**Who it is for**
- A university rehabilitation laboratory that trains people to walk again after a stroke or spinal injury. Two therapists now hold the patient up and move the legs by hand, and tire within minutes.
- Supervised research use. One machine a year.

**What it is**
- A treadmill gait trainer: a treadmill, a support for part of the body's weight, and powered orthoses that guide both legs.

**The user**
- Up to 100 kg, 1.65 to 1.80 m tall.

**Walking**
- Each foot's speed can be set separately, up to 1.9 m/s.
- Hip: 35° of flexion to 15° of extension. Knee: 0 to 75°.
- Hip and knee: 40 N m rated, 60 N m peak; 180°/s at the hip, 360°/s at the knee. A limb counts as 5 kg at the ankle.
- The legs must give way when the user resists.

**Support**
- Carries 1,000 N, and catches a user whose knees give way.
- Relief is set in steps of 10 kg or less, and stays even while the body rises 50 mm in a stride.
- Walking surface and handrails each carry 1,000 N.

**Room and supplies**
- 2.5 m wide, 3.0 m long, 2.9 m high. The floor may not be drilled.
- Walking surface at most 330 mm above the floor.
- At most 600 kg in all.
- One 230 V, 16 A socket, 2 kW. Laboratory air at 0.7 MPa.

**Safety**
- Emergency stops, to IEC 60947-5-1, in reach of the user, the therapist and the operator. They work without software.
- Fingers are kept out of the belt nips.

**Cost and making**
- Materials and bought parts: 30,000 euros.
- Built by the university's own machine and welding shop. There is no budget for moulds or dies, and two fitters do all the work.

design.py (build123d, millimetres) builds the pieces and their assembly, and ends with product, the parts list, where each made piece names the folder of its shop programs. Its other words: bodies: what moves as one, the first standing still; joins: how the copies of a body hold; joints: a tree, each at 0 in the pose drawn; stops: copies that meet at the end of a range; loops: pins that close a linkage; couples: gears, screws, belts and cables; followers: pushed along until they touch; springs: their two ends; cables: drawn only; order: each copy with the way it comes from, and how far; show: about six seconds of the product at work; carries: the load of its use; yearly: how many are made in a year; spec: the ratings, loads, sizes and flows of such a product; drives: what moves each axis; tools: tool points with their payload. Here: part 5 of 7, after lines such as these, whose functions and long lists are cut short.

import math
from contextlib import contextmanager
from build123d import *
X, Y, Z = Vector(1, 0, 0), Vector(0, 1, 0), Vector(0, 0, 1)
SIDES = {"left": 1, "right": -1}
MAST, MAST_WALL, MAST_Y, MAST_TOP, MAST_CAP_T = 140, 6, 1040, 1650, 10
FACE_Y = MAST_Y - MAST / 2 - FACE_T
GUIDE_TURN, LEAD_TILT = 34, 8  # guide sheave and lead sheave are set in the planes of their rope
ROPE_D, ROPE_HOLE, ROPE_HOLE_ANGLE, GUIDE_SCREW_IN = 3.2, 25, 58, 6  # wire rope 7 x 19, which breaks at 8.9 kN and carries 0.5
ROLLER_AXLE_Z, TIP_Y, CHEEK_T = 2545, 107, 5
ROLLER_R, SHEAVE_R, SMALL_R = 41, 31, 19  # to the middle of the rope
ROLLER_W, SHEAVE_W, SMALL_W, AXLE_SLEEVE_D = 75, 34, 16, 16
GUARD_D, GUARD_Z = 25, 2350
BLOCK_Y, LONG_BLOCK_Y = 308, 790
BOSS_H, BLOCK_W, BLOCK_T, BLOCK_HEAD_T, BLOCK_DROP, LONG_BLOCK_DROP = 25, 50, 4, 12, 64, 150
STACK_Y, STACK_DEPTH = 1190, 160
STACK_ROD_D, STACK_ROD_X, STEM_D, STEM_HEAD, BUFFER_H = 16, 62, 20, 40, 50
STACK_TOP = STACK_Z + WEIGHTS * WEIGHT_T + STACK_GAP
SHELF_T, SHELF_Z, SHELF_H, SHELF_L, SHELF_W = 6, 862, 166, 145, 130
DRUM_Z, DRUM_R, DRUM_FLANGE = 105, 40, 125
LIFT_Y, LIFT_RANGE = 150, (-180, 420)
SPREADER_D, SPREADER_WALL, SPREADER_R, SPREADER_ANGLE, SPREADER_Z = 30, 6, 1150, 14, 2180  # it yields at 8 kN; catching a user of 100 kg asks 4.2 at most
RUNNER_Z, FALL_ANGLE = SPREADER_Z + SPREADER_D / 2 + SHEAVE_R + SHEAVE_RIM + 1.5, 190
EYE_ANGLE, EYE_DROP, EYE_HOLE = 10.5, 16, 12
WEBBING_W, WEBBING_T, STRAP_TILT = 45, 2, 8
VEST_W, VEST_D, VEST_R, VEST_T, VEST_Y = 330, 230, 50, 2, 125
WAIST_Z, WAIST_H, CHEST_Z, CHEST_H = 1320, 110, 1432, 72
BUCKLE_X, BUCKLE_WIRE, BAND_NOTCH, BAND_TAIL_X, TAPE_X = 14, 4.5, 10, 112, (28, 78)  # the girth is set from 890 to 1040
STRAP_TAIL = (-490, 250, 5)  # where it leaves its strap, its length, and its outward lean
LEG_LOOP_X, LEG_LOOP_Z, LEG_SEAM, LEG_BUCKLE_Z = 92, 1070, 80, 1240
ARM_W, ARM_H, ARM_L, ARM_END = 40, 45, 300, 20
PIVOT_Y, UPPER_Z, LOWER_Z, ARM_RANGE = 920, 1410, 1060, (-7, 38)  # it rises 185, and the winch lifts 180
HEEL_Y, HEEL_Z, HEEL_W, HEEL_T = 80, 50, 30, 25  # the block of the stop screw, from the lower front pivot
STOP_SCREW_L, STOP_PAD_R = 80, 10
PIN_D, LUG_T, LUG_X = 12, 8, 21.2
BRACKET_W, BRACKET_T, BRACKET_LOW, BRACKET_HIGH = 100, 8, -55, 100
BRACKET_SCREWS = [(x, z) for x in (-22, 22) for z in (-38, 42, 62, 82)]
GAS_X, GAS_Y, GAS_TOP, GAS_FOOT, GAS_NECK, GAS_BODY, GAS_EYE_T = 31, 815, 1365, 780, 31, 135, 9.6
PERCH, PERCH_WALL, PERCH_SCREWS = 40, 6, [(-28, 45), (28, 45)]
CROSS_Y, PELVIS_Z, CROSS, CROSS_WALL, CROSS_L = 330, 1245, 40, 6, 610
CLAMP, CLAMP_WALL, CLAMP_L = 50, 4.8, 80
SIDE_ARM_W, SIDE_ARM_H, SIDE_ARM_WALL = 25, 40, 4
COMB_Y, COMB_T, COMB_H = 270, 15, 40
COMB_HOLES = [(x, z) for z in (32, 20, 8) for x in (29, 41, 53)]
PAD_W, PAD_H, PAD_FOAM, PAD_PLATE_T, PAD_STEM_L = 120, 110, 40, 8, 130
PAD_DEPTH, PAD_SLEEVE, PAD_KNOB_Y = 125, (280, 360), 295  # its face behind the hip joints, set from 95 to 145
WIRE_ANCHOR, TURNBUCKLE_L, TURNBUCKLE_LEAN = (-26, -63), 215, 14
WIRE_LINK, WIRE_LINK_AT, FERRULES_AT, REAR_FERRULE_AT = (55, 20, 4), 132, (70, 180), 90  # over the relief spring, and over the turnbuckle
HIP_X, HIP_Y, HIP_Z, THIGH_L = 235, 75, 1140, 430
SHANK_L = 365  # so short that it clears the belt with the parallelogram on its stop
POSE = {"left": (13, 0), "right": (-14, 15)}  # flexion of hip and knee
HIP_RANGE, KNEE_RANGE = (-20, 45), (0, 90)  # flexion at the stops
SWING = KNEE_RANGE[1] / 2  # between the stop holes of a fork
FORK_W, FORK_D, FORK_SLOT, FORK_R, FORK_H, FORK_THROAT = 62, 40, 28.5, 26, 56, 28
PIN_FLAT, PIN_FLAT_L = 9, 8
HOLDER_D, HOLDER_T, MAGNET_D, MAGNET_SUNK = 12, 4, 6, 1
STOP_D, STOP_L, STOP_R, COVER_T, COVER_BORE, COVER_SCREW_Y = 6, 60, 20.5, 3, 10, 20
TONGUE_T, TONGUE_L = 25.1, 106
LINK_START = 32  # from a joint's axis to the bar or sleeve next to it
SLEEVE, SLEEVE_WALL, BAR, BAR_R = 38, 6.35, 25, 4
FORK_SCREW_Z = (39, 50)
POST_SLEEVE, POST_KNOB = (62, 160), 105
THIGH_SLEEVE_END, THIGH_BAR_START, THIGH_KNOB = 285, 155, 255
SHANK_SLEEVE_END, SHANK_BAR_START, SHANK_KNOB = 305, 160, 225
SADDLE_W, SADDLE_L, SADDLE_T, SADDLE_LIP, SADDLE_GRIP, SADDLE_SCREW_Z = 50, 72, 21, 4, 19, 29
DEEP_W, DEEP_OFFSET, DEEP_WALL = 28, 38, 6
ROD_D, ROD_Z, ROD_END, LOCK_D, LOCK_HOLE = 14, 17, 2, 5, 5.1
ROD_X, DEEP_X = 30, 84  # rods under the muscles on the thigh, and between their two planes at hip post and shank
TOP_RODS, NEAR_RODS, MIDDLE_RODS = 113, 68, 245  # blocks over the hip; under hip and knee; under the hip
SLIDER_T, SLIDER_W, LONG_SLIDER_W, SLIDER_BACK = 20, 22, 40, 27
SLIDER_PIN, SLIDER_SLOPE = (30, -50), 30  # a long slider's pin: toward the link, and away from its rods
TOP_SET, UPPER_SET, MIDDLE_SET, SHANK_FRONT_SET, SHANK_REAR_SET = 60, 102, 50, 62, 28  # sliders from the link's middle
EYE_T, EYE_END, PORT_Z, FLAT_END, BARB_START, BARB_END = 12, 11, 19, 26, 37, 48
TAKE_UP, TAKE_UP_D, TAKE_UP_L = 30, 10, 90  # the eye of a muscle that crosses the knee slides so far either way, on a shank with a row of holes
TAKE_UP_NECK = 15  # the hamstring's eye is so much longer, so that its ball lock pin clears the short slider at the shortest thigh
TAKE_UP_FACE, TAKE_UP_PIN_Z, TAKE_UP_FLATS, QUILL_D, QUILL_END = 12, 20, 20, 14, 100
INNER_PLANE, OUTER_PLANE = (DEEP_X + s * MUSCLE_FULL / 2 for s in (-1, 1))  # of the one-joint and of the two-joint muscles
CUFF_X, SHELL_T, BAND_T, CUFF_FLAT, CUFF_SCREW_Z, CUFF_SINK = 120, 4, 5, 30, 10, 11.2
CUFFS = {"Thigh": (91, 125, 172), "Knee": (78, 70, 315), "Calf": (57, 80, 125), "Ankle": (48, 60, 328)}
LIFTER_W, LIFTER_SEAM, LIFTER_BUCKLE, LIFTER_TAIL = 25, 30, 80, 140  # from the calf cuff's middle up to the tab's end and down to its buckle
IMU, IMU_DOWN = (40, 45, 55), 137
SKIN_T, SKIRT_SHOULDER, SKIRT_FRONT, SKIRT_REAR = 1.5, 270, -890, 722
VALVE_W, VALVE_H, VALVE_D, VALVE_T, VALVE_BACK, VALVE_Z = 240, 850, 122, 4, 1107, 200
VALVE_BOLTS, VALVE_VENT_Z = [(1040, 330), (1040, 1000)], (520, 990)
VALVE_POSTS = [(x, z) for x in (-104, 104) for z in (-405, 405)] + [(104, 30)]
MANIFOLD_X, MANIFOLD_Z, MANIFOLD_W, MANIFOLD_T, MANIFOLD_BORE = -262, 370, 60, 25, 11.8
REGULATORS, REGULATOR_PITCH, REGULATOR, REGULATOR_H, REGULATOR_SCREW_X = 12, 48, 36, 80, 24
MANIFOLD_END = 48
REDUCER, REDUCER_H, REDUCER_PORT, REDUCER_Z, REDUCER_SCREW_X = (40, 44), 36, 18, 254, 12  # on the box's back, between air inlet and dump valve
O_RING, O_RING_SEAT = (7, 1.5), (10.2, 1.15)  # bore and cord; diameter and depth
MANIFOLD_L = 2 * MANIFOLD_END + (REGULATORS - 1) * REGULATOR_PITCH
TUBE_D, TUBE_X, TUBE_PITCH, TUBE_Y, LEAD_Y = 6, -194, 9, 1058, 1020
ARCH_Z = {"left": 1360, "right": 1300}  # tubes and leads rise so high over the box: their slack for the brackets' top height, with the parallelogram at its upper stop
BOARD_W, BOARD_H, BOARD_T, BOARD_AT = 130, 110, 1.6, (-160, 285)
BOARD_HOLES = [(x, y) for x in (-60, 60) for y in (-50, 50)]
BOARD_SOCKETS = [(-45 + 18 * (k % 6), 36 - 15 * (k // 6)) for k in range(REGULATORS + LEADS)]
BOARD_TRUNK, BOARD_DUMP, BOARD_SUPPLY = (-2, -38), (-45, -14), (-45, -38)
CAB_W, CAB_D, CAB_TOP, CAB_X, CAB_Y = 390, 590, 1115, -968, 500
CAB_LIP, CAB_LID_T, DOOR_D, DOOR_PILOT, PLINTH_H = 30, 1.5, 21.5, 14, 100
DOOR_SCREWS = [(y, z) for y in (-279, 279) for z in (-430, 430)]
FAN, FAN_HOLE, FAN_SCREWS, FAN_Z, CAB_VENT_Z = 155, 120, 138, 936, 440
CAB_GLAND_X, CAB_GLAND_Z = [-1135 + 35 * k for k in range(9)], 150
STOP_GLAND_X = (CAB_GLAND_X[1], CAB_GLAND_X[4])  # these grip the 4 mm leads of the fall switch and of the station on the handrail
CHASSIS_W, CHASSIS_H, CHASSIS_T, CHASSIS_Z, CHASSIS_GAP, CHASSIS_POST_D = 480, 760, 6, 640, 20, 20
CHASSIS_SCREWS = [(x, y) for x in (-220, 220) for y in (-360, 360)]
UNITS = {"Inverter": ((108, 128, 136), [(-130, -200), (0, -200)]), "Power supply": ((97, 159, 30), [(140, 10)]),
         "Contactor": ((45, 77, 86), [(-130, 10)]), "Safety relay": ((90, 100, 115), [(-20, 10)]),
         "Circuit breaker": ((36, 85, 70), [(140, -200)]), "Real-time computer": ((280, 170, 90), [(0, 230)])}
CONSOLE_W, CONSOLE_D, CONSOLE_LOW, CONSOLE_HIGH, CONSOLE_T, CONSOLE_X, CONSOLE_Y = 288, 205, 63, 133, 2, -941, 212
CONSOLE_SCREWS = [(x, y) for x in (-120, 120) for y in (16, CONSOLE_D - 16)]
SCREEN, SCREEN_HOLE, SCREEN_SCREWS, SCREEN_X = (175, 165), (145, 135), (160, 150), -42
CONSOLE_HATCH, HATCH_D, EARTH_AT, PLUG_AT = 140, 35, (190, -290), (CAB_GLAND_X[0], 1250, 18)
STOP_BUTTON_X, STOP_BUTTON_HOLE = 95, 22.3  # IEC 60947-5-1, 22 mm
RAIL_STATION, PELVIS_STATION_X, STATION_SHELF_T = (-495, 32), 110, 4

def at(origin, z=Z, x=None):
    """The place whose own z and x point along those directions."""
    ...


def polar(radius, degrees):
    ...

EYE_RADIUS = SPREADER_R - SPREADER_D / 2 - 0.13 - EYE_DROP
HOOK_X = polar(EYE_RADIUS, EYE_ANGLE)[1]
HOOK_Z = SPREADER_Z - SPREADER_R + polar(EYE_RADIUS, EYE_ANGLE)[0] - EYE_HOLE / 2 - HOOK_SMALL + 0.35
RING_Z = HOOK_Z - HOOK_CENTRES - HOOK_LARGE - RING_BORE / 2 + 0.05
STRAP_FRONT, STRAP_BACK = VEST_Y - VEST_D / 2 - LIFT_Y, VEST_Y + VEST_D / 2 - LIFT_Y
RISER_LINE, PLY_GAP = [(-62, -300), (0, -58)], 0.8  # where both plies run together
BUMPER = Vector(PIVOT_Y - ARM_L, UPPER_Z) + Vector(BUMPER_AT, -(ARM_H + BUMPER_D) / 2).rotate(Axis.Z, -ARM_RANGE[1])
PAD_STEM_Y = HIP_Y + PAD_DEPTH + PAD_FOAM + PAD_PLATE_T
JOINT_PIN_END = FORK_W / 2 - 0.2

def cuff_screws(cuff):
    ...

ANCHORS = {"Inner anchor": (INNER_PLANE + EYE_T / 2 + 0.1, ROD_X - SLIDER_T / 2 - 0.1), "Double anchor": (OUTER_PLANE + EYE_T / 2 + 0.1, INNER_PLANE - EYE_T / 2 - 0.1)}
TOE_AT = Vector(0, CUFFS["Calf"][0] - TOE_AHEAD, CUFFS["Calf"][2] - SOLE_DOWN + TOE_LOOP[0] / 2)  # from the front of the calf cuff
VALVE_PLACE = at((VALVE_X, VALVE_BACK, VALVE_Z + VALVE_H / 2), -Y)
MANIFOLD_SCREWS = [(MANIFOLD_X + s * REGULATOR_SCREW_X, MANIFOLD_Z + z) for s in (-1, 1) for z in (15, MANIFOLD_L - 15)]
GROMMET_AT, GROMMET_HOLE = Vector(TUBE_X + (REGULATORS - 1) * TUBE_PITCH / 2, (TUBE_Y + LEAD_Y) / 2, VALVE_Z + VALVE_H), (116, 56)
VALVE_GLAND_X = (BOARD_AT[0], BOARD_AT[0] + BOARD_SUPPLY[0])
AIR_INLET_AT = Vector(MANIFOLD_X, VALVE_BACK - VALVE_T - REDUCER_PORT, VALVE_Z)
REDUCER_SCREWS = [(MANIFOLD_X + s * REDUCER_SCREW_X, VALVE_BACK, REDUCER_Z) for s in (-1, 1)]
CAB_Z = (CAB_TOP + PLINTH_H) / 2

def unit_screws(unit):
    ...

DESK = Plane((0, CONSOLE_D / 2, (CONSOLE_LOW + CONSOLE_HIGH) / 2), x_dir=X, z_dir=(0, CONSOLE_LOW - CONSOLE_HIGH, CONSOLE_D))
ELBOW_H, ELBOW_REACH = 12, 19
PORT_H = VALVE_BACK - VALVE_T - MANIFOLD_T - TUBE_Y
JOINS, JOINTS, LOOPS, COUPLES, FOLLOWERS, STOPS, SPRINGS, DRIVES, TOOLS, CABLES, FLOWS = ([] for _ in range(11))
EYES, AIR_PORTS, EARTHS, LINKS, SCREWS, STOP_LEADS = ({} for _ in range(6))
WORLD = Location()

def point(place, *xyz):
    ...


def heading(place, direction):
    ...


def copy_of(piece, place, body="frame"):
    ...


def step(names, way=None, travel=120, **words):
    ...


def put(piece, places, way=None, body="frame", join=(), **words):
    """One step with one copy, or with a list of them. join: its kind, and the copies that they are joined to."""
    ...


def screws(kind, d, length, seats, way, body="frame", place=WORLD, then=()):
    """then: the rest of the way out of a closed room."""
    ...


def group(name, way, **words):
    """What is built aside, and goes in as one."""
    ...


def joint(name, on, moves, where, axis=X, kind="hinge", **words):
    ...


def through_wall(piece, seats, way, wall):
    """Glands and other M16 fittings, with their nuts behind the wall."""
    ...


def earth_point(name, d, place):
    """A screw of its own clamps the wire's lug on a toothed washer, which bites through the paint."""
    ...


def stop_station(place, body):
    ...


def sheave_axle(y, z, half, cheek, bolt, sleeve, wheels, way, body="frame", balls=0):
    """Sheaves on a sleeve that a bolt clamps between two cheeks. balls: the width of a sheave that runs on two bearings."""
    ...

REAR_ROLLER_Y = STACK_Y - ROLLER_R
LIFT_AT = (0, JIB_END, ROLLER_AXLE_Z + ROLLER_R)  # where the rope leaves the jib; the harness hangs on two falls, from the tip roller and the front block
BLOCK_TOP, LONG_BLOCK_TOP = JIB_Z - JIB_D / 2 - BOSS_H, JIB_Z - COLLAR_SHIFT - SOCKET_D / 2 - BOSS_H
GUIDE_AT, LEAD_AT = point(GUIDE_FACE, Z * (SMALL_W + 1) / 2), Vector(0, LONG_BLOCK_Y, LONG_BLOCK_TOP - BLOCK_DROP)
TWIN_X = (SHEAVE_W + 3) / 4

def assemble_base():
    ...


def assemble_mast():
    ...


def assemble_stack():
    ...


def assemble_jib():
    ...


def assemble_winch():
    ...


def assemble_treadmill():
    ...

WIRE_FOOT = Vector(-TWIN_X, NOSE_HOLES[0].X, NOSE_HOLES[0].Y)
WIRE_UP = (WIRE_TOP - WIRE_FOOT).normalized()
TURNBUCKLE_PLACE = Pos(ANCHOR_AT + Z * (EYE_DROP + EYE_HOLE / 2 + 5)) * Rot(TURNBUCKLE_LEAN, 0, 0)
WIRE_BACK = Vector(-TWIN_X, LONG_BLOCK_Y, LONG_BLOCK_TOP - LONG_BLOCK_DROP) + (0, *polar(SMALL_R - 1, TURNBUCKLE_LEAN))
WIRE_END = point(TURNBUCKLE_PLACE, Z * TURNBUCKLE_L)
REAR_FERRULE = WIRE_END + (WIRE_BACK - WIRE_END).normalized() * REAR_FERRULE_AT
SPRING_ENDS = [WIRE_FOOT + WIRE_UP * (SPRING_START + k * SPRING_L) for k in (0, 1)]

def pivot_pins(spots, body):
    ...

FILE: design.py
def assemble_parallelogram():
    front = PIVOT_Y - ARM_L
    heel, pad_z = Vector(0, front + HEEL_Y, LOWER_Z), PELVIS_Z - (CROSS + SLEEVE) / 2
    for body, z in (("lower arm", LOWER_Z), ("upper arm", UPPER_Z)):
        with group(body + " bracket", -Y):
            bracket = put("Arm bracket", at((0, FACE_Y, z), -Y))
            put("Arm lug", [at((x, PIVOT_Y, z), X) for x in (LUG_X, -LUG_X - LUG_T)], -Y, join=("weld", bracket))
        screws("Cap screw", 8, 16, [(x, FACE_Y - BRACKET_T, z + up) for x, up in BRACKET_SCREWS], -Y)
        with group(body, -Y):
            arm = put(body.capitalize(), at((0, PIVOT_Y + ARM_END, z), -Y), body=body)
            for s in (1, -1):
                put("Flanged bush", [at((s * ARM_W / 2, y, z), X * s) for y in (PIVOT_Y, front)], X * s, body, ("press", arm))
            if z == UPPER_Z:
                put("Gas spring lug", at((GAS_X - 5, GAS_Y + 30, z - ARM_H / 2), -Y, -X), -Z, body)
                screws("Cap screw", 8, 20, [(0, GAS_Y + y, z - ARM_H / 2 - 6) for y in (-18, 18)], -Z, body)
    pivot_pins([(PIVOT_Y, LOWER_Z), (PIVOT_Y, UPPER_Z)], "frame")
    with group("pelvis frame", -Y):
        bar = put("Pelvis bar", at((-CROSS_L / 2, CROSS_Y, PELVIS_Z), X), body="pelvis")
        plates = put("Pelvis plate", [at((x, CROSS_Y, PELVIS_Z), X) for x in (LUG_X, -LUG_X - LUG_T)], Y, "pelvis", ("weld", bar))
        put("Pad sleeve", at((0, PAD_SLEEVE[0], pad_z), Y), -Z, "pelvis", ("weld", bar))
        put("Heel block", at(heel + Z * HEEL_Z, X), Y, "pelvis", ("weld", *plates))
        # The stop screw keeps the shank bars 8 over the belts. It goes down a turn and a half for each 10 that the legs are set longer, or the brackets lower.
        sink = math.radians(-ARM_RANGE[0])
        stop = put("Stop screw", Pos(heel + Z * ((ARM_H / 2 + STOP_PAD_R) / math.cos(sink) + HEEL_Y * math.tan(sink))), -Z, "pelvis")
        put("Thin nut M12", Pos(heel + Z * (HEEL_Z + HEEL_T)), Z, "pelvis")
        bumper = put("Arm bumper", at((0.2 - LUG_X, BUMPER.X, BUMPER.Y), X), Y, "pelvis")
        pivot_pins([(BUMPER.X, BUMPER.Y)], "pelvis")
    pivot_pins([(front, LOWER_Z), (front, UPPER_Z), (WIRE_FOOT.Y, WIRE_FOOT.Z)], "pelvis")
    with group("back pad", -Y, travel=PAD_STEM_L):
        stem = put("Pad stem", at((0, PAD_STEM_Y, pad_z), Y), body="pelvis")
        backing = put("Pad plate", at((0, PAD_STEM_Y, pad_z), -Y), -Y, "pelvis", ("weld", stem))
        put("Back pad", at((0, PAD_STEM_Y - PAD_PLATE_T, pad_z), -Y), -Y, "pelvis", ("glue", backing))
    put("Star knob", at((SLEEVE / 2, PAD_KNOB_Y, pad_z), X), X, "pelvis")
    stop_station(at((PELVIS_STATION_X, CROSS_Y, PELVIS_Z + CROSS / 2), Z, -X), "pelvis")
    with group("perch", -Y):
        perch = put("Perch plate", at((0, FACE_Y, GAS_FOOT), -Y))
        put("Perch", at((GAS_X - 5, FACE_Y - BRACKET_T, GAS_FOOT + 20), -Y, -X), -Y, join=("weld", perch))
    screws("Cap screw", 8, 16, [(x, FACE_Y - BRACKET_T, GAS_FOOT + up) for x, up in PERCH_SCREWS], -Y)
    top, foot = (GAS_X, GAS_Y, GAS_TOP), (GAS_X, GAS_Y, GAS_FOOT)
    step([copy_of("Gas spring tube", at(top, -Z), "gas spring tube"), copy_of("Gas spring rod", at(foot), "gas spring rod")], X)
    put("Shoulder screw", at((GAS_X - 5, GAS_Y, GAS_TOP), X), X, "upper arm")
    put("Shoulder screw", at((GAS_X - 5, GAS_Y, GAS_FOOT), X), X)
    joint("parallelogram", "frame", "upper arm", (0, PIVOT_Y, UPPER_Z), -X, range=ARM_RANGE, holds_by=["Gas spring tube-1", "Gas spring rod-1"])
    STOPS.append({"joint": "parallelogram", "at": ARM_RANGE[0], "between": [stop, "Lower arm-1"]})
    STOPS.append({"joint": "parallelogram", "at": ARM_RANGE[1], "between": [bumper, "Upper arm-1"]})
    joint("pelvis pivot", "upper arm", "pelvis", (0, front, UPPER_Z))
    joint("lower arm pivot", "frame", "lower arm", (0, PIVOT_Y, LOWER_Z))
    joint("gas spring eye", "upper arm", "gas spring tube", top)
    joint("gas spring stroke", "gas spring tube", "gas spring rod", Vector(top) - Z * GAS_BODY, -Z, "slide", range=[-18, 82])  # the two stops leave it 5 or more at each end
    LOOPS.append({"between": ["lower arm", "pelvis"], "at": (0, front, LOWER_Z), "axis": X})
    LOOPS.append({"between": ["gas spring rod", "frame"], "at": foot, "axis": X})
    put("Turnbuckle", TURNBUCKLE_PLACE, join=("linked", "Spreader eye-1"), in_place="opened")  # by the pin of its shackle, which is drawn as a closed ring
    put("Spring end", at(SPRING_ENDS[0], -WIRE_UP), WIRE_UP, "pelvis")
    put("Spring end", at(SPRING_ENDS[1], WIRE_UP), X)
    spring = put("Relief spring", at(SPRING_ENDS[0], WIRE_UP), X)
    SPRINGS.append({"copy": spring, "from": ["pelvis", SPRING_ENDS[0]], "to": ["frame", SPRING_ENDS[1]]})
    put("Wire link", at(SPRING_ENDS[1] + WIRE_UP * WIRE_LINK_AT, X, WIRE_UP), X)
    put("Wire ferrule", [at(SPRING_ENDS[1] + WIRE_UP * up, WIRE_UP) for up in FERRULES_AT], X)
    put("Wire ferrule", at(REAR_FERRULE, WIRE_BACK - WIRE_END), X)


def assemble_fork(place, body):
    fork = put("Joint fork", place, heading(place, -Z), body)
    screws("Button screw", 5, 30, [(FORK_W / 2, 0, z) for z in FORK_SCREW_Z], X, body, place)
    return fork


def assemble_joint(fork, upper, upper_body, piece, lower, lower_body, stop_angle):
    """A hip or a knee: a set screw holds the pin in the tongue, so that it turns its magnet under the sensor on the fork."""
    half, out = FORK_W / 2, heading(upper, X)
    rear = Y * out.X
    for s in (1, -1):
        seat = upper * at(X * s * (FORK_W + FORK_SLOT) / 4, X)
        cup, _ = step([copy_of("Needle cup", seat, upper_body), copy_of("Needle cage", seat, lower_body)], out * s)
        JOINS.append([cup, fork, "press"])
    blade = put(piece, lower * at((0, 0, 0), Z, out), heading(lower, -Z), lower_body)
    put("Thrust washer", [lower * at(X * s * TONGUE_T / 2, X * s) for s in (1, -1)], heading(lower, Y), lower_body)
    stop = put("Stop pin", upper * at((-STOP_L / 2, *polar(STOP_R, stop_angle)), X), out, upper_body, ("press", fork))  # m6 in H7; the covers shut it in as well
    pin = put("Joint pin", lower * at((0, 0, 0), X, rear), out, lower_body)
    screws("Set screw", 5, 12, [rear * (PIN_FLAT + 12)], rear, lower_body, lower)
    holder = put("Magnet holder", lower * at(X * JOINT_PIN_END, X), out, lower_body, ("glue", pin))
    put("Sensor magnet", lower * at(X * (JOINT_PIN_END - MAGNET_SUNK), X), out, lower_body, ("glue", holder))
    covers = [put("Bearing cover", upper * at(X * s * half, X * s), out * s, upper_body) for s in (1, -1)]
    put("Angle sensor", upper * at(X * (half + COVER_T), X), out, upper_body)
    for s, x in ((1, half + COVER_T + 2), (-1, -half - COVER_T)):
        screws("Button screw", 4, 12, [(x, k * COVER_SCREW_Y, 0) for k in (-1, 1)], X * s, upper_body, upper)
    if piece == "Hip tongue":
        put("Hip pad", upper * at(X * -(half + COVER_T), -X), -out, upper_body, ("glue", covers[1]))
    return blade, stop


def assemble_rods(link, body, z, rod, screw, sliders, lean=0):
    """A block, its two parallel rods and their sliders, the front one first. lean: 1 or -1, the way along z of a deep block's arm.
    A slider: its piece, its y, and 1 if it hangs or -1 if it stands. Returns where each slider's pin lies in the link."""
    out, spots, x, rods_z = heading(link, X), [], DEEP_X if lean else ROD_X, z + lean * DEEP_OFFSET
    block = put("Deep block" if lean else "Rod block", link * at((SLEEVE / 2, 0, z), X, Y * (lean or 1)), out, body)
    screws("Cap screw" if lean else "Button screw", 6, screw, [(SLEEVE / 2 + SADDLE_GRIP, 0, z + k * SADDLE_SCREW_Z) for k in ((0, -lean) if lean else (-1, 1))], X, body, link)
    foot = max(SLEEVE / 2 + SADDLE_GRIP - screw, BAR / 4)  # like the screws, it ends in the sleeve's wall where a bar slides behind that
    put("Block dowel", link * at((foot, 0, z - lean * SADDLE_SCREW_Z / 2), X), out, body, ("press", block))
    put(rod, [link * at((x, 0, rods_z + s * ROD_Z), Y * -out.X) for s in (-1, 1)], heading(link, Y * -out.X), body)
    length, face = (25, x + ROD_D / 2 + DEEP_WALL) if lean else (20, SLEEVE / 2 + SADDLE_T)
    screws("Button screw", LOCK_D, length, [(face, 0, rods_z + s * ROD_Z) for s in (-1, 1)], X, body, link)
    for piece, y, hangs in sliders:
        end, (inward, away) = math.copysign(1, y), SLIDER_PIN if piece == "Long slider" else (0, 0)
        put(piece, link * at((x, y, rods_z), X * -end * hangs, Y * -end), body=body, path=[heading(link, Y * end) * 50, out * 50])
        seat, way = ((x + SLIDER_T / 2, y, rods_z - hangs * ROD_Z), X) if piece == "Long slider" else ((x, y, rods_z + hangs * SLIDER_BACK), Z * hangs)
        screws("Button screw", LOCK_D, 20, [seat], way, body, link)
        spots.append(Vector(0, y - end * inward, rods_z + hangs * away))
    return spots


def link_places(side, hip, knee):
    s = SIDES[side]
    turn, post = Rot(0, 0, 90 - 90 * s), Pos(s * HIP_X, HIP_Y, HIP_Z)
    thigh = post * Rot(-hip, 0, 0)
    return post * turn, thigh * turn, thigh * Pos(Z * -THIGH_L) * Rot(knee, 0, 0) * turn


def assemble_muscle(side, muscle, plane, fed, far, aim, take_up=TAKE_UP, eye="Take-up eye"):
    """fed, far: the link (0 hip post, 1 thigh, 2 shank) and the spot of the pin at each end. aim: how far the elbow is swivelled off the muscle's line.
    take_up: how much further out than a blind connector's the sliding eye at its far end stands, or 0 if it has none."""
    name, bodies = f"{side} {muscle}", ("pelvis", f"{side} thigh", f"{side} shank")
    eyes = lambda hip, knee: [point(link_places(side, hip, knee)[k], spot + X * plane) for k, spot in (fed, far)]
    (a, b), out, end = eyes(*POSE[side]), X * SIDES[side], name + " end"
    free = out if plane == OUTER_PLANE else -out  # the side of the eye that looks away from its slider
    way_out = [out * 30, (a - b).normalized() * 600] if plane == OUTER_PLANE else [Y * math.copysign(150, fed[1].Y * out.X), out * 80]
    EYES[name], inlet_at, blind_at = (b - a).length - take_up, at(a, b - a, -free), at(b, a - b, out) * Pos(Z * take_up)
    elbow = at(point(inlet_at, -EYE_T / 2, 0, PORT_Z), free, (b - a).rotate(Axis.X, aim))
    with group(name, None, path=way_out):
        inlet = put("Inlet connector", inlet_at, body=name)
        bladder = put(f"{name.capitalize()} bladder", inlet_at, heading(inlet_at, Z), name, ("crimp", inlet))
        blind = put("Take-up connector" if take_up else "Blind connector", blind_at, heading(inlet_at, Z), end)
        braid = put(f"{name.capitalize()} braid", inlet_at, body=name, join=("crimp", bladder), in_place="threaded")  # pushed together, it opens and passes the beads
        put("Crimp ring", inlet_at, heading(inlet_at, -Z), name, ("crimp", inlet, braid))
        put("Crimp ring", blind_at, heading(inlet_at, Z), end, ("crimp", blind))  # it grips the braid too, which is on the other body
        put("Air elbow", elbow, free, name)
        if take_up:
            put(eye, at(b, a - b, out), heading(inlet_at, Z), end)
            put("Ball lock pin", blind_at * at((TAKE_UP_FLATS / 2, 0, TAKE_UP_PIN_Z), X), out, end, ("snap", blind), travel=40)
    spans = [math.dist(*eyes(hip, knee)) - (b - a).length for hip in range(HIP_RANGE[0], HIP_RANGE[1] + 1, 13) for knee in range(KNEE_RANGE[0], KNEE_RANGE[1] + 1, 15)]
    # Nothing slides in a muscle: tube and braid swell and shorten
    joint(name + " eye", bodies[fed[0]], name, a)
    joint(name + " stroke", name, end, b, heading(inlet_at, Z), "slide", range=[math.floor(min(spans)) - 1, math.ceil(max(spans)) + 1])
    LOOPS.append({"between": [end, bodies[far[0]]], "at": b, "axis": X})
    SPRINGS.extend({"copy": layer, "from": [name, point(inlet_at, Z * BARB_START)], "to": [end, point(blind_at, Z * BARB_START)]} for layer in (bladder, braid))
    FLOWS.append({"of": "air", "bar": 5, "in": point(elbow, 5, 0, ELBOW_H), "out": point(inlet_at, Z * (BARB_END + 10)), "bore": 2.5})
    AIR_PORTS[name] = elbow * at((ELBOW_REACH, 0, ELBOW_H), X)
    return inlet, blind


def assemble_anchors(anchor, link, body, spots):
    (head, clip), out = ANCHORS[anchor], heading(link, X)
    for spot in spots:
        pin = put(anchor, link * at(spot + X * head, -X), out, body, travel=60)
        put("Circlip 12", link * at(spot + X * (clip - 0.05), -X), body=body, join=("snap", pin), path=[out * -4, heading(link, Y) * math.copysign(60, spot.Y)])


def assemble_cuff(cuff, link, body, screw):
    r, _, down = CUFFS[cuff]
    centre, inward = link * Pos(-CUFF_X, 0, -down), heading(link, -X)
    put(f"{cuff} cuff stem", centre * at(X * (r + SHELL_T), X), heading(link, Y * inward.X), body)
    shell = put(f"{cuff} cuff shell", centre, body=body, path=[inward * 10, Y * -400])
    screws("Countersunk screw", 5, screw, [(r, 0, s * CUFF_SCREW_Z) for s in (-1, 1)], -X, body, centre)
    wound = centre * at((0, 0, 0), Z * inward.X)  # its free end lies behind the limb
    strap = put(f"{cuff} cuff band", wound, body=body, join=("glue", shell), in_place="wound")
    put(f"{cuff} cuff tape", wound, body=body, join=("sew", strap), in_place="wound")
    return centre, strap


def assemble_lifter(shin, body, calf_band):
    """shin: the front of the calf cuff."""
    ahead, toe = heading(shin, -Y), shin * at(TOE_AT, -Y, -Z)
    tab = put("Lifter tab", shin * at(Z * LIFTER_SEAM, -Y), ahead, body, ("sew", calf_band))
    buckle = put("Lifter buckle", shin * at((0, -WEBBING_T - PLY_GAP / 2, -LIFTER_BUCKLE), -Y), body=body, join=("clamp", tab), path=[heading(shin, -Z) * 40, ahead * 100])
    lifter = put("Foot lifter", shin, body=body, in_place="threaded")
    JOINS.append([buckle, lifter, "clamp"])
    loop = put("Toe loop", toe, body=body, join=("sew", lifter), in_place="wound")
    put("Toe tape", toe, body=body, join=("sew", loop), in_place="wound")


def assemble_leg(side):
    s, (hip, knee) = SIDES[side], POSE[side]
    front, out = -s, X * s  # the sign of y, in a link, toward the user's front
    post, thigh, shank = LINKS[side] = link_places(side, hip, knee)
    knee_place, thigh_body, shank_body = thigh * Pos(Z * -THIGH_L), f"{side} thigh", f"{side} shank"
    # Set by hand in steps of 10, with the muscles vented: hip 215 to 265 from the middle, thigh 400 to 460, ankle cuff 330 to 380 under the knee.
    # The four muscles that cross the knee follow the thigh without a tool and stay on their anchors: each one's ball lock pin goes one hole on for a step.
    knob = lambda link, z, body: put("Star knob", link * at((0, front * SLEEVE / 2, z), Y * front), heading(link, Y * front), body)
    with group(f"{side} leg", None, path=[out * 110, Z * 1000]):
        clamp = put("Width clamp", at((s * HIP_X - CLAMP_L / 2, CROSS_Y, PELVIS_Z), X), body="pelvis")
        arm = put("Side arm", at((s * HIP_X, HIP_Y + SLEEVE / 2, PELVIS_Z), Y, -X), -Y, "pelvis", ("weld", clamp))
        sleeve = put("Post sleeve", post * Pos(Z * POST_SLEEVE[0]), -Y, "pelvis", ("weld", arm))
        put("Post cap", post * Pos(Z * (POST_SLEEVE[1] - 5)), Z, "pelvis", ("press", sleeve))
        put("Post bar", post * Pos(Z * LINK_START), -Z, "pelvis")
        knob(post, POST_KNOB, "pelvis")
        hip_stop = assemble_joint(assemble_fork(post, "pelvis"), post, "pelvis", "Hip tongue", thigh, thigh_body, 90)
        put("Thigh sleeve", thigh * Pos(Z * -THIGH_SLEEVE_END), heading(thigh, -Z), thigh_body)
        put("Thigh bar", knee_place * Pos(Z * LINK_START), heading(thigh, -Z), thigh_body)
        knob(thigh, -THIGH_KNOB, thigh_body)
        knee_stop = assemble_joint(assemble_fork(knee_place, thigh_body), knee_place, thigh_body, "Joint tongue", shank, shank_body, 90 - front * SWING)
        put("Shank sleeve", shank * Pos(Z * -SHANK_SLEEVE_END), heading(shank, -Z), shank_body)
        bar = put("Shank bar", shank * Pos(Z * -SHANK_L), heading(shank, -Z), shank_body)
        knob(shank, -SHANK_KNOB, shank_body)
    put("Width knob", Pos(s * HIP_X, CROSS_Y, PELVIS_Z + CLAMP / 2), Z, "pelvis")
    put("Tube comb", at((s * HIP_X, COMB_Y + s * COMB_T / 2, PELVIS_Z + SIDE_ARM_H / 2), Y * -s, out), Z, "pelvis")
    screws("Cap screw", 4, 45, [(s * HIP_X + x, COMB_Y, PELVIS_Z + SIDE_ARM_H / 2 + COMB_H) for x in (-6, 6)], Z, "pelvis")
    put("Lifter peg", shank * at((BAR / 2, 0, -cuff_screws("Ankle")[1]), X), out, shank_body)

    ends = (front, -front)
    top = assemble_rods(post, "pelvis", TOP_RODS, "Short rod", 40, [("Long slider", e * TOP_SET, 1) for e in ends], -1)
    upper = assemble_rods(thigh, thigh_body, -NEAR_RODS, "Long rod", 35, [("Short slider", e * UPPER_SET, 1) for e in ends])
    middle = assemble_rods(thigh, thigh_body, -MIDDLE_RODS, "Thigh rod", 25, [("Long slider", e * MIDDLE_SET, 1) for e in ends])
    low = assemble_rods(shank, shank_body, -NEAR_RODS, "Shank rod", 40, [("Long slider", front * SHANK_FRONT_SET, -1), ("Short slider", -front * SHANK_REAR_SET, -1)], 1)
    for spot in upper + middle:
        put("Eye spacer", thigh * at(spot + X * (ROD_X + SLIDER_T / 2), X), out, thigh_body, travel=60)
    for link, body, spots in ((post, "pelvis", top), (shank, shank_body, low)):
        for spot in spots:
            put("Plane spacer", [link * at(spot + X * (DEEP_X + k * SLIDER_T / 2), X * k) for k in (-1, 1)], heading(link, Y) * math.copysign(1, spot.Y), body, travel=60)
    hip_muscles = [assemble_muscle(side, name, INNER_PLANE, (0, top[k]), (1, middle[k]), aim, 0) for k, (name, aim) in enumerate((("hip flexor", -95), ("hip extensor", 95)))]
    knee_muscles = [assemble_muscle(side, name, INNER_PLANE, (2, low[k]), (1, upper[k]), aim * -s) for k, (name, aim) in enumerate((("knee extensor", 35), ("knee flexor", 20)))]
    assemble_anchors("Inner anchor", thigh, thigh_body, upper + middle)
    assemble_muscle(side, "rectus", OUTER_PLANE, (0, top[0]), (2, low[0]), -110)
    assemble_muscle(side, "hamstring", OUTER_PLANE, (0, top[1]), (2, low[1]), 100, TAKE_UP + TAKE_UP_NECK, "Long take-up eye")
    assemble_anchors("Double anchor", post, "pelvis", top)
    assemble_anchors("Double anchor", shank, shank_body, low)

    assemble_cuff("Thigh", thigh, thigh_body, 16)
    assemble_cuff("Knee", thigh, thigh_body, 40)
    calf, calf_band = assemble_cuff("Calf", shank, shank_body, 50)
    ankle, ankle_band = assemble_cuff("Ankle", shank, shank_body, 70)
    assemble_lifter(calf * Rot(0, 0, 90 - 90 * s) * Pos(Y * -CUFFS["Calf"][0]), shank_body, calf_band)
    if side == "left":
        cradle = shank * Pos(SLEEVE / 2, 0, -IMU_DOWN)
        put("Sensor cradle", cradle, out, shank_body)
        screws("Button screw", 5, 8, [(3, 0, k * CUFF_SCREW_Z) for k in (-1, 1)], X, shank_body, cradle)
        sensor = put("Inertial sensor", cradle * Pos(IMU[0] / 2 + 14, 0, -IMU[2] / 2), out, shank_body)
        screws("Button screw", 4, 8, [(IMU[0] / 2 + 14, k * 15, -IMU[2] / 2 - 3) for k in (-1, 1)], -Z, shank_body, cradle)
        put("Sensor plug", cradle * Pos(IMU[0] + 2, 0, IMU[2] / 2), body=shank_body, join=("press", sensor), path=[heading(shank, Z) * 11, out * 100])  # it latches

    joint(f"{side} hip", "pelvis", thigh_body, post.position, -X, range=[limit - hip for limit in HIP_RANGE])
    joint(f"{side} knee", thigh_body, shank_body, shank.position, X, range=[limit - knee for limit in KNEE_RANGE])
    for axis, stop, muscles, speed in zip(JOINTS[-2:], (hip_stop, knee_stop), (hip_muscles, knee_muscles), (180, 360)):
        STOPS.extend({"joint": axis["name"], "at": limit, "between": stop} for limit in axis["range"])
        # Four muscles drive each joint, two each way; "by" names the ends of one
        # At 5 bar they give 65 N m (hip) and 89 (knee) or more at mid-range, and 55 and 32 or more at the ends,
        # but only 15 to bring the hip back from full flexion, where the leg's weight helps
        # Opposed muscles get 5 bar between them. If a fault fills all four, they tilt a joint with 490 N m: 14 kN on a bearing that bears 19.6.
        DRIVES.append({"joint": axis["name"], "by": muscles[0], "rated": 40, "peak": 60, "speed": speed})
    TOOLS.append({"on": ankle_band, "at": ankle.position, "payload_kg": 5})


def assemble_harness():
    arc, half = Pos(0, LIFT_Y, SPREADER_Z - SPREADER_R), (SMALL_W + 1) / 2
    with group("harness", -Y):
        spreader = put("Spreader", Pos(0, LIFT_Y, SPREADER_Z), body="harness")
        put("Runner cheek", [at((s * half, LIFT_Y, SPREADER_Z), X * s, Y * -s) for s in (1, -1)], Z, "harness", ("weld", spreader))
        eyes = put("Spreader eye", [arc * Rot(0, s * EYE_ANGLE, 0) * at((0, BLOCK_T / 2, EYE_RADIUS + EYE_DROP), -Y) for s in (1, -1)], -Z, "harness", ("weld", spreader))
        sheave_axle(LIFT_Y, RUNNER_Z, half, BLOCK_T, 40, "Runner sleeve", [("running sheave", "Running sheave", 0)], Z, "harness", SMALL_W)  # the spreader keeps the rope in its groove
        straps = []
        for s, eye in zip((1, -1), eyes):
            end = arc * Rot(0, s * SPREADER_ANGLE, 0) * at(Z * SPREADER_R, X * s)
            put("Spreader plug", end, heading(end, Z), "harness", ("press", spreader))
            place = Pos(s * HOOK_X, LIFT_Y, HOOK_Z)
            hook = put("Snap hook", place, -Z, "harness", ("linked", eye), turn={"at": place.position, "axis": X, "angle": 105})
            ring = put("Harness ring", Pos(s * HOOK_X, LIFT_Y, RING_Z), body="harness", join=("linked", hook), path=[Z * 22, Y * 100])
            put("Hook gate", place, X * s, "harness")
            hang = Pos(s * HOOK_X, LIFT_Y, RING_Z) * Rot(0, s * STRAP_TILT, 0)
            straps.append(put("Shoulder strap", hang, body="harness", in_place="threaded"))
            put("Strap tail", hang * at((0, STRAP_FRONT - WEBBING_T, STRAP_TAIL[0]), -Y) * Rot(0, 0, s * (STRAP_TILT + STRAP_TAIL[2])), -Y, "harness", ("sew", straps[-1]))
            low, high = (Vector(0, *corner) for corner in RISER_LINE)
            face = X.cross(high - low).normalized()
            put("Strap adjuster", hang * at(low + (high - low) * 0.15, face), body="harness", join=("clamp", straps[-1]), along=straps[-1])
        for name, low, height in (("Chest", CHEST_Z, CHEST_H), ("Waist", WAIST_Z, WAIST_H)):
            middle = Pos(0, VEST_Y, low + height / 2)
            bars = middle * Pos(Y * -(VEST_D + BUCKLE_WIRE) / 2)
            halves = step([copy_of(f"{name} buckle {half}", bars, "harness") for half in ("hook", "eye")], -Y)
            belt = put(f"{name} band", middle, body="harness", join=("sew", *straps), in_place="threaded")
            JOINS.extend([half, belt, "linked"] for half in halves)
            put(f"{name} tape", [bars * Pos(X * s * sum(TAPE_X) / 2) for s in (1, -1)], -Z, "harness", ("sew", belt))
        for s in (1, -1):
            inside = Vector(s * LEG_LOOP_X, VEST_Y - VEST_D / 2 + VEST_T)
            tab = put("Leg tab", at(inside + Z * (WAIST_Z + LEG_SEAM), -Y), -Z, "harness", ("sew", belt))
            buckle = put("Strap adjuster", at(inside + (0, -PLY_GAP / 2, LEG_BUCKLE_Z), -Y), -Z, "harness", ("clamp", tab))
            loop = put("Leg loop", Pos(s * LEG_LOOP_X, VEST_Y, WAIST_Z), body="harness", join=("sew", belt), in_place="threaded")
            JOINS.append([buckle, loop, "clamp"])
    JOINTS.insert(0, {"name": "lift", "type": "cord", "on": "frame", "moves": "harness", "at": LIFT_AT, "axis": -Z, "range": LIFT_RANGE})
    COUPLES.append({"follows": "lift", "drive": "drum", "ratio": math.radians(DRUM_R) / 2, "drum": "Winch drum-1"})  # two falls


MANIFOLD_Y = VALVE_BACK - VALVE_T - MANIFOLD_T / 2
STATIONS = [at((MANIFOLD_X, MANIFOLD_Y - MANIFOLD_T / 2, MANIFOLD_Z + MANIFOLD_L - MANIFOLD_END - k * REGULATOR_PITCH), -Y) for k in range(REGULATORS)]
BOARD_PLACE = at((BOARD_AT[0], VALVE_BACK - VALVE_T - 10, BOARD_AT[1]), -Y)
CHASSIS_PLACE = at((CAB_X + CAB_W / 2 - SKIN_T - CHASSIS_GAP, CAB_Y, CHASSIS_Z), -X)
PANEL_PLACE = at((CAB_X - CAB_W / 2 - DOOR_D, CAB_Y, CAB_Z), X)
EARTH_POSTS = [CHASSIS_PLACE * Pos(EARTH_AT[0], -CHASSIS_H / 2 - 30, -CHASSIS_GAP), PANEL_PLACE * Pos(-EARTH_AT[0], -CHASSIS_H / 2, SKIN_T)]  # on shell and panel
CONSOLE_PLACE = Pos(CONSOLE_X, CONSOLE_Y, CAB_TOP)


def assemble_valve_box():
    box = put("Valve box", VALVE_PLACE, -X)
    put("Tube grommet", Pos(GROMMET_AT), Z, join=("glue", box))
    screws("Hex bolt", 6, 12, [(-MAST / 2 - VALVE_T, y, z) for y, z in VALVE_BOLTS], -X)
    through_wall("Cable gland", [(x, LEAD_Y, VALVE_Z) for x in VALVE_GLAND_X], -Z, VALVE_T)
    through_wall("Air inlet", [AIR_INLET_AT], -Z, VALVE_T)
    put("Pressure reducer", at((MANIFOLD_X, VALVE_BACK - VALVE_T, REDUCER_Z), -Y), -Y)
    screws("Button screw", 4, 12, REDUCER_SCREWS, Y)
    with group("manifold", -Y):
        put("Manifold", Pos(MANIFOLD_X, MANIFOLD_Y, MANIFOLD_Z))
        put("Relief valve", Pos(MANIFOLD_X, MANIFOLD_Y, MANIFOLD_Z + MANIFOLD_L), Z)
        put("Dump valve", at((MANIFOLD_X, MANIFOLD_Y, MANIFOLD_Z), -Z), -Z)
        put("O-ring", [station * Pos(Z * -O_RING_SEAT[1] / 2) for station in STATIONS], -Y)
        put("Regulator", STATIONS, -Y)
        screws("Button screw", 4, 14, [point(station, s * REGULATOR_SCREW_X, 0, 5) for station in STATIONS for s in (-1, 1)], -Y)
        outlets = [station * at((REGULATOR / 2, 0, PORT_H), X, Z) for station in STATIONS]
        tees = put("Sensor tee", outlets, X)
        sensors = put("Pressure sensor", [outlet * at((16, 0, 14), X) for outlet in outlets], -Y)
        JOINS.extend([sensor, tee, "press"] for sensor, tee in zip(sensors, tees))  # the push-in collet grips the stem
    screws("Cap screw", 4, 30, [(x, MANIFOLD_Y - MANIFOLD_T / 2, z) for x, z in MANIFOLD_SCREWS], -Y)
    put("Board standoff", [BOARD_PLACE * Pos(x, y, -10) for x, y in BOARD_HOLES], -Y)
    put("Interface board", BOARD_PLACE, -Y)
    screws("Button screw", 3, 6, [(x, y, BOARD_T) for x, y in BOARD_HOLES], Z, place=BOARD_PLACE)
    put("Lid standoff", [VALVE_PLACE * Pos(x, y, VALVE_T) for x, y in VALVE_POSTS], -Y)
    put("Valve box lid", VALVE_PLACE * Pos(Z * VALVE_D), -Y)
    screws("Button screw", 4, 8, [(x, y, VALVE_D + SKIN_T) for x, y in VALVE_POSTS], Z, place=VALVE_PLACE)


def assemble_cabinet():
    with group("cabinet", -X):
        shell = put("Cabinet shell", Pos(CAB_X, CAB_Y, CAB_Z))
        put("Chassis post", [CHASSIS_PLACE * Pos(x, y, -CHASSIS_GAP) for x, y in CHASSIS_SCREWS] + EARTH_POSTS[:1], -X, join=("weld", shell))
        put("Panel post", [PANEL_PLACE * Pos(x, y, SKIN_T) for x, y in DOOR_SCREWS], -X, join=("weld", shell))
        floor = put("Cabinet floor", Pos(CAB_X, CAB_Y, PLINTH_H), -Z, join=("weld", shell))
        roof = put("Cabinet roof", Pos(CAB_X, CAB_Y, CAB_TOP - CAB_LID_T), Z, join=("weld", shell))
        put("Plinth half", [at((CAB_X, CAB_Y, PLINTH_H / 2), Z, X * s) for s in (1, -1)], -Z, join=("weld", floor))
        put("Chassis plate", CHASSIS_PLACE, -X)
        screws("Cap screw", 6, 12, [(x, y, CHASSIS_T) for x, y in CHASSIS_SCREWS], Z, place=CHASSIS_PLACE)
        earth_point("chassis", 6, CHASSIS_PLACE * Pos(*EARTH_AT, CHASSIS_T))
        earth_point("shell", 6, EARTH_POSTS[0] * Pos(Z * CHASSIS_GAP))
        fan = at((CAB_X, CAB_Y - CAB_D / 2, FAN_Z), -Y)
        put("Filter fan", fan, -Y)
        screws("Button screw", 4, 8, [(sx * FAN_SCREWS / 2, sy * FAN_SCREWS / 2, -SKIN_T) for sx in (-1, 1) for sy in (-1, 1)], -Z, place=fan, then=[Y * 60, X * -2 * CAB_W])
        for piece, row in (("Cable gland", [x for x in CAB_GLAND_X if x not in STOP_GLAND_X]), ("Small cable gland", STOP_GLAND_X)):
            through_wall(piece, [(x, CAB_Y + CAB_D / 2, CAB_GLAND_Z) for x in row], Y, SKIN_T)
        for unit, (_, spots) in UNITS.items():
            put(unit, [CHASSIS_PLACE * Pos(x, y, CHASSIS_T) for x, y in spots], -X)
        screws("Button screw", 4, 8, [(x, y, CHASSIS_T + 3) for unit in UNITS for x, y in unit_screws(unit)], Z, place=CHASSIS_PLACE)
        put("Hatch grommet", CONSOLE_PLACE * Pos(Y * CONSOLE_HATCH), Z, join=("snap", roof))
        with group("console", Z):
            desk, slope = put("Console desk", CONSOLE_PLACE), CONSOLE_PLACE * DESK.location
            put("Clinch nut", [CONSOLE_PLACE * Pos(x, y, CONSOLE_T) for x, y in CONSOLE_SCREWS], join=("press", desk), path=[Z * 10, X * CONSOLE_W])
            for x, way in ((CONSOLE_W / 2, X), (-CONSOLE_W / 2 - CONSOLE_T, -X)):
                put("Console side", CONSOLE_PLACE * at(X * x, X), way, join=("weld", desk))
            screen, button = slope * Pos(X * SCREEN_X), slope * Pos(X * STOP_BUTTON_X)
            JOINS.append([*step([copy_of("Touch glass", screen), copy_of("Touch panel", screen)], DESK.z_dir), "glue"])
            screws("Button screw", 4, 8, [(sx * SCREEN_SCREWS[0] / 2, sy * SCREEN_SCREWS[1] / 2, -CONSOLE_T) for sx in (-1, 1) for sy in (-1, 1)], -Z, place=screen, then=[Y * -3, Z * -200])
            put("Stop button disc", button, DESK.z_dir)
            step([copy_of("Stop button body", button * Pos(Z)), copy_of("Stop button head", button * Pos(Z))], DESK.z_dir)
            put("Stop button nut", button * at(Z * -CONSOLE_T, -Z), -DESK.z_dir)
        screws("Button screw", 4, 8, [(x, y, -CAB_LID_T) for x, y in CONSOLE_SCREWS], -Z, place=CONSOLE_PLACE, then=[Y * 30, X * -2 * CAB_W])
        with group("side panel", -X):
            panel = put("Cabinet panel", PANEL_PLACE)
            put("Chassis post", EARTH_POSTS[1], X, join=("weld", panel))
            earth_point("panel", 6, EARTH_POSTS[1] * Pos(Z * CHASSIS_GAP))
        screws("Button screw", 6, 10, DOOR_SCREWS, -Z, place=PANEL_PLACE)
    put("Mains plug", at(PLUG_AT, Y), Y)


assemble_base()

assemble_mast()
assemble_stack()
assemble_jib()
assemble_winch()
assemble_valve_box()
assemble_treadmill()
assemble_parallelogram()
assemble_leg("left")
assemble_leg("right")
assemble_harness()
assemble_cabinet()


# ---------------------------------------------------------------- Rope, air tubes and cables
# A line is a list of stations: the body that carries it there, a point and a direction.
# Thimbles, the rope's swaged sleeves and the plugs on the board are not drawn

def cable(d, finish, *lines):
    CABLES.append({"d": d, "finish": finish, "through": [[body, Vector(p), Vector(way).normalized()] for line in lines for body, p, way in line]})


def laid(d, *corners, body="frame"):
    """Straight runs between corners that are bent at three and a half diameters."""
    corners = [Vector(corner) for corner in corners]
    ways = [(b - a).normalized() for a, b in zip(corners, corners[1:])]
    line = [(body, corners[0], ways[0])]
    for corner, a, b in zip(corners[1:], ways, ways[1:]):
        setback = 3.5 * d * math.tan(math.radians(a.get_angle(b)) / 2)
        line += [(body, corner - a * setback, a), (body, corner + b * setback, b)]
    return line + [(body, corners[-1], ways[-1])]


def draped(first, between, last):
    """A loose run from one station to another, through (body, point) pairs."""
    spots = [Vector(station[1]) for station in (first, *between, last)]
    return [(body, b, (b - a).normalized() + (c - b).normalized()) for (body, _), a, b, c in zip(between, spots, spots[1:], spots[2:])] + [last]


def reeved(centre, r, start, end, body="frame", skew=WORLD):
    """Round a sheave whose axle lies along x, or is turned from there by skew; the angles count from +y toward +z."""
    steps, turn = math.ceil(abs(end - start) / 60), math.copysign(90, end - start)
    angles = [start + (end - start) * k / steps for k in range(steps + 1)]
    return [(body, Vector(centre) + point(skew, 0, *polar(r, a)), point(skew, 0, *polar(1, a + turn))) for a in angles]


def taut(*lines):
    """Joins lines by straight spans."""
    lines = [list(line) for line in lines]
    for a, b in zip(lines, lines[1:]):
        span = Vector(b[0][1]) - a[-1][1]
        a[-1], b[0] = (*a[-1][:2], span), (*b[0][:2], span)
    return [station for line in lines for station in line]


def lay_ropes():
    twin_z = LONG_BLOCK_TOP - LONG_BLOCK_DROP
    runner = (0, LIFT_Y, RUNNER_Z)
    cable(ROPE_D, "steel", taut(
        reeved((GUIDE_AT.X + polar(SMALL_R, GUIDE_TURN)[1], MAST_Y, SHELF_Z + SHELF_T + DRUM_Z), DRUM_R, -300, 2),
        reeved(GUIDE_AT, SMALL_R, 2, 19, skew=Rot(0, 0, -GUIDE_TURN)), reeved(LEAD_AT, SHEAVE_R, 16, 90, skew=Rot(0, -LEAD_TILT, 0)),
        reeved((0, BLOCK_Y, BLOCK_TOP - BLOCK_DROP), SHEAVE_R, 90, 158),
        reeved(runner, SHEAVE_R, -22, -90, "harness") + reeved(runner, SHEAVE_R, 270, FALL_ANGLE, "harness")[1:],
        reeved((0, TIP_Y, ROLLER_AXLE_Z), ROLLER_R, FALL_ANGLE, 90), [("frame", LIFT_AT, Y)],
        reeved((0, REAR_ROLLER_Y, ROLLER_AXLE_Z), ROLLER_R, 90, 0), [("frame", (0, STACK_Y, GUARD_Z), -Z)],
        [("counterweight", (0, STACK_Y, STACK_TOP + STEM_HEAD + 44), -Z)]))
    splice = WIRE_FOOT + WIRE_UP * 45  # the short wire ends in an eye round the pin in the pelvis frame's nose
    cable(2, "steel", [("pelvis", SPRING_ENDS[0] - WIRE_UP * 8, -WIRE_UP), ("pelvis", splice, -WIRE_UP)],
          reeved(WIRE_FOOT, PIN_D / 2 + 1.2, 155, 355, "pelvis"), [("pelvis", splice + X * 2, WIRE_UP)])
    low, high = (SPRING_ENDS[1] + WIRE_UP * (WIRE_LINK_AT + s * (WIRE_LINK[0] - WIRE_LINK[2]) / 2) for s in (-1, 1))
    cable(2, "steel", laid(2, SPRING_ENDS[1] + WIRE_UP * 8, low))
    cable(2, "steel", taut([("frame", high, Z)], reeved((-TWIN_X, LONG_BLOCK_Y, twin_z), SMALL_R - 1, 162, TURNBUCKLE_LEAN),
                           [("frame", REAR_FERRULE, -Z)], [("frame", WIRE_END, -Z)]))


# the slack loop that feeds each knee, from the comb down: x outward, y and z
KNEE_LOOP = {"left": [(350, 195, 1225), (366, 165, 1100), (385, 180, 990), (362, 152, 880), (292, 110, 822)],
             "right": [(347, 215, 1235), (366, 190, 1120), (385, 105, 960), (350, 45, 860), (285, 70, 797)]}


def board_socket(spot, *before):
    pad = point(BOARD_PLACE, *spot, BOARD_T)
    return *before, (*before[-1][:2], pad.Z), pad - Y * 25, pad


def lay_leg(side):
    s, (post, thigh, shank), thigh_body = SIDES[side], LINKS[side], f"{side} thigh"
    on_post = lambda x, y, z: ("pelvis", point(post, x, s * y, z))

    def to_comb(roof, hole):
        """From the valve box along the parallelogram, with slack for its travel, and through the comb."""
        dx, dz = hole[0] - COMB_HOLES[4][0], hole[1] - COMB_HOLES[4][1]
        swag = [(-112 + dx, 870, ARCH_Z[side] + dz), (5, 712 + dx, 1235 + dz), (125 + dx, 570, 1240 + dz), (240 + dx, 400, 1280 + dz)] if s > 0 else [(-185 - dx, 900, ARCH_Z[side] + dz), (-250 - dx, 590, 1215 + dz)]
        mouth = Vector(s * (HIP_X + hole[0]), COMB_Y, PELVIS_Z + SIDE_ARM_H / 2 + hole[1])
        return draped(roof, [("frame" if p[1] > GAS_Y else "pelvis", p) for p in swag], ("pelvis", mouth + Y * COMB_T, -Y)) + [("pelvis", mouth - Y * COMB_T / 2, -Y)]

    def knee_loop(shift):
        return [("pelvis" if z > HIP_Z - 60 else thigh_body, (s * x, y + shift, z - shift / 2)) for x, y, z in KNEE_LOOP[side]]

    under = lambda y, z: (thigh_body, point(thigh, 42, y, z))  # between the thigh bar and its muscles
    tubes = [("hamstring", (53, 8), []), ("hip extensor", (41, 8), []),
             ("hip flexor", (41, 20), [on_post(51, -50, 155), on_post(49, -125, 105), on_post(46, -105, 30)]),
             ("rectus", (41, 32), [on_post(66, -50, 167), on_post(108, -125, 115), on_post(123, -108, 45)]),
             ("knee extensor", (53, 32), knee_loop(-4) + [under(75, -345), under(35, -358)][:1 + s]),
             ("knee flexor", (53, 20), knee_loop(4) + [under(70, -362), under(5, -385)][:1 - s])]
    for k, (muscle, hole, between) in enumerate(tubes, 3 + 3 * s):
        colour = "black plastic" if muscle in ("hip flexor", "rectus") else "#c8301c plastic"
        tee, x, port = point(STATIONS[k], REGULATOR / 2 + 18, 0, PORT_H), TUBE_X + k * TUBE_PITCH, AIR_PORTS[f"{side} {muscle}"]
        inside = laid(TUBE_D, tee, (x, TUBE_Y, tee.Z), (x, TUBE_Y, VALVE_Z + VALVE_H + 10))
        bundle, end = to_comb(inside[-1], hole), laid(TUBE_D, point(port, Z * 3), point(port, Z * -10), body=f"{side} {muscle}")
        cable(TUBE_D, colour, inside, bundle, draped(bundle[-1], between, end[0]), end[1:])
    sensor_x, knee_way = FORK_W / 2 + COVER_T + 7, Vector(0, *polar(1, 75))
    leads = [((29, 32), [on_post(29, 85, 156), on_post(32, 42, 125), on_post(38, 34, 70)], (*on_post(sensor_x, 0, 10), -Z)),
             ((29, 20), knee_loop(-14) + [under(70, -343), under(22, -366)], (thigh_body, point(thigh, Vector(sensor_x, 0, -THIGH_L) + knee_way * 10), heading(thigh, -knee_way)))]
    if side == "left":
        plug = point(shank, SLEEVE / 2 + IMU[0] + 2, 24, IMU[2] / 2 + 15 - IMU_DOWN)
        leads.append(((29, 8), knee_loop(-24)[:-1] + [(thigh_body, point(thigh, 110, 125, -420))], ("left shank", plug, heading(shank, -Y))))
    for k, (hole, between, end) in enumerate(leads, 1 + s):
        inside = laid(3, *board_socket(BOARD_SOCKETS[REGULATORS + k], (TUBE_X + 2 * k * TUBE_PITCH, LEAD_Y, VALVE_Z + VALVE_H + 10))[::-1])
        bundle = to_comb(inside[-1], hole)
        cable(3, "grey plastic", inside, bundle, draped(bundle[-1], between, end))


def lay_valve_box():
    for k, station in enumerate(STATIONS):
        spot, start = BOARD_SOCKETS[5 - k // 2 + 6 * (k % 2)], point(station, REGULATOR / 2, 11, REGULATOR_H - 6)
        cable(3, "black plastic", laid(3, *board_socket(spot, start, (BOARD_AT[0] + spot[0] - 5 * (k % 2), start.Y, start.Z))))
        top, x = PORT_H + 40, REGULATOR / 2 + 14
        cable(2, "grey plastic", laid(2, *[point(station, p) for p in ((x, 0, top), (x, 0, top + 12), (REGULATOR / 2, 0, top + 12))]))
    inlet, valve = AIR_INLET_AT, Vector(MANIFOLD_X, MANIFOLD_Y, MANIFOLD_Z - 58)
    low, high = (Vector(inlet.X, inlet.Y, REDUCER_Z + s * REDUCER[1] / 2) for s in (-1, 1))
    cable(8, "blue plastic", laid(8, inlet, low + Z * 12))
    cable(8, "blue plastic", laid(8, high - Z * 12, high + Z), laid(8, valve - Z, valve + Z * 14))
    coil = valve + (14, -45, 25)
    cable(3, "black plastic", laid(3, *board_socket(BOARD_DUMP, coil, (BOARD_AT[0] + BOARD_DUMP[0] - 12, coil.Y, coil.Z))))


def terminal(unit, number, over, copy=0):
    """The corner in front of a unit's terminal, so far over the chassis plate, and the terminal."""
    (w, h, d), spots = UNITS[unit]
    x, y = spots[copy][0] + 7 * (number - (min(w // 9, 10) - 1) / 2), spots[copy][1] + 8 - h / 2
    return point(CHASSIS_PLACE, x, y, over), point(CHASSIS_PLACE, x, y, CHASSIS_T + d)


RELAY_TERMINALS = ["contactor coil", "left inverter", "key switch", "valve box", "controller", "right inverter", "stop button", "supply", "rail station", "fall switch"]


def relay(name, over):
    return terminal("Safety relay", RELAY_TERMINALS.index(name), over)
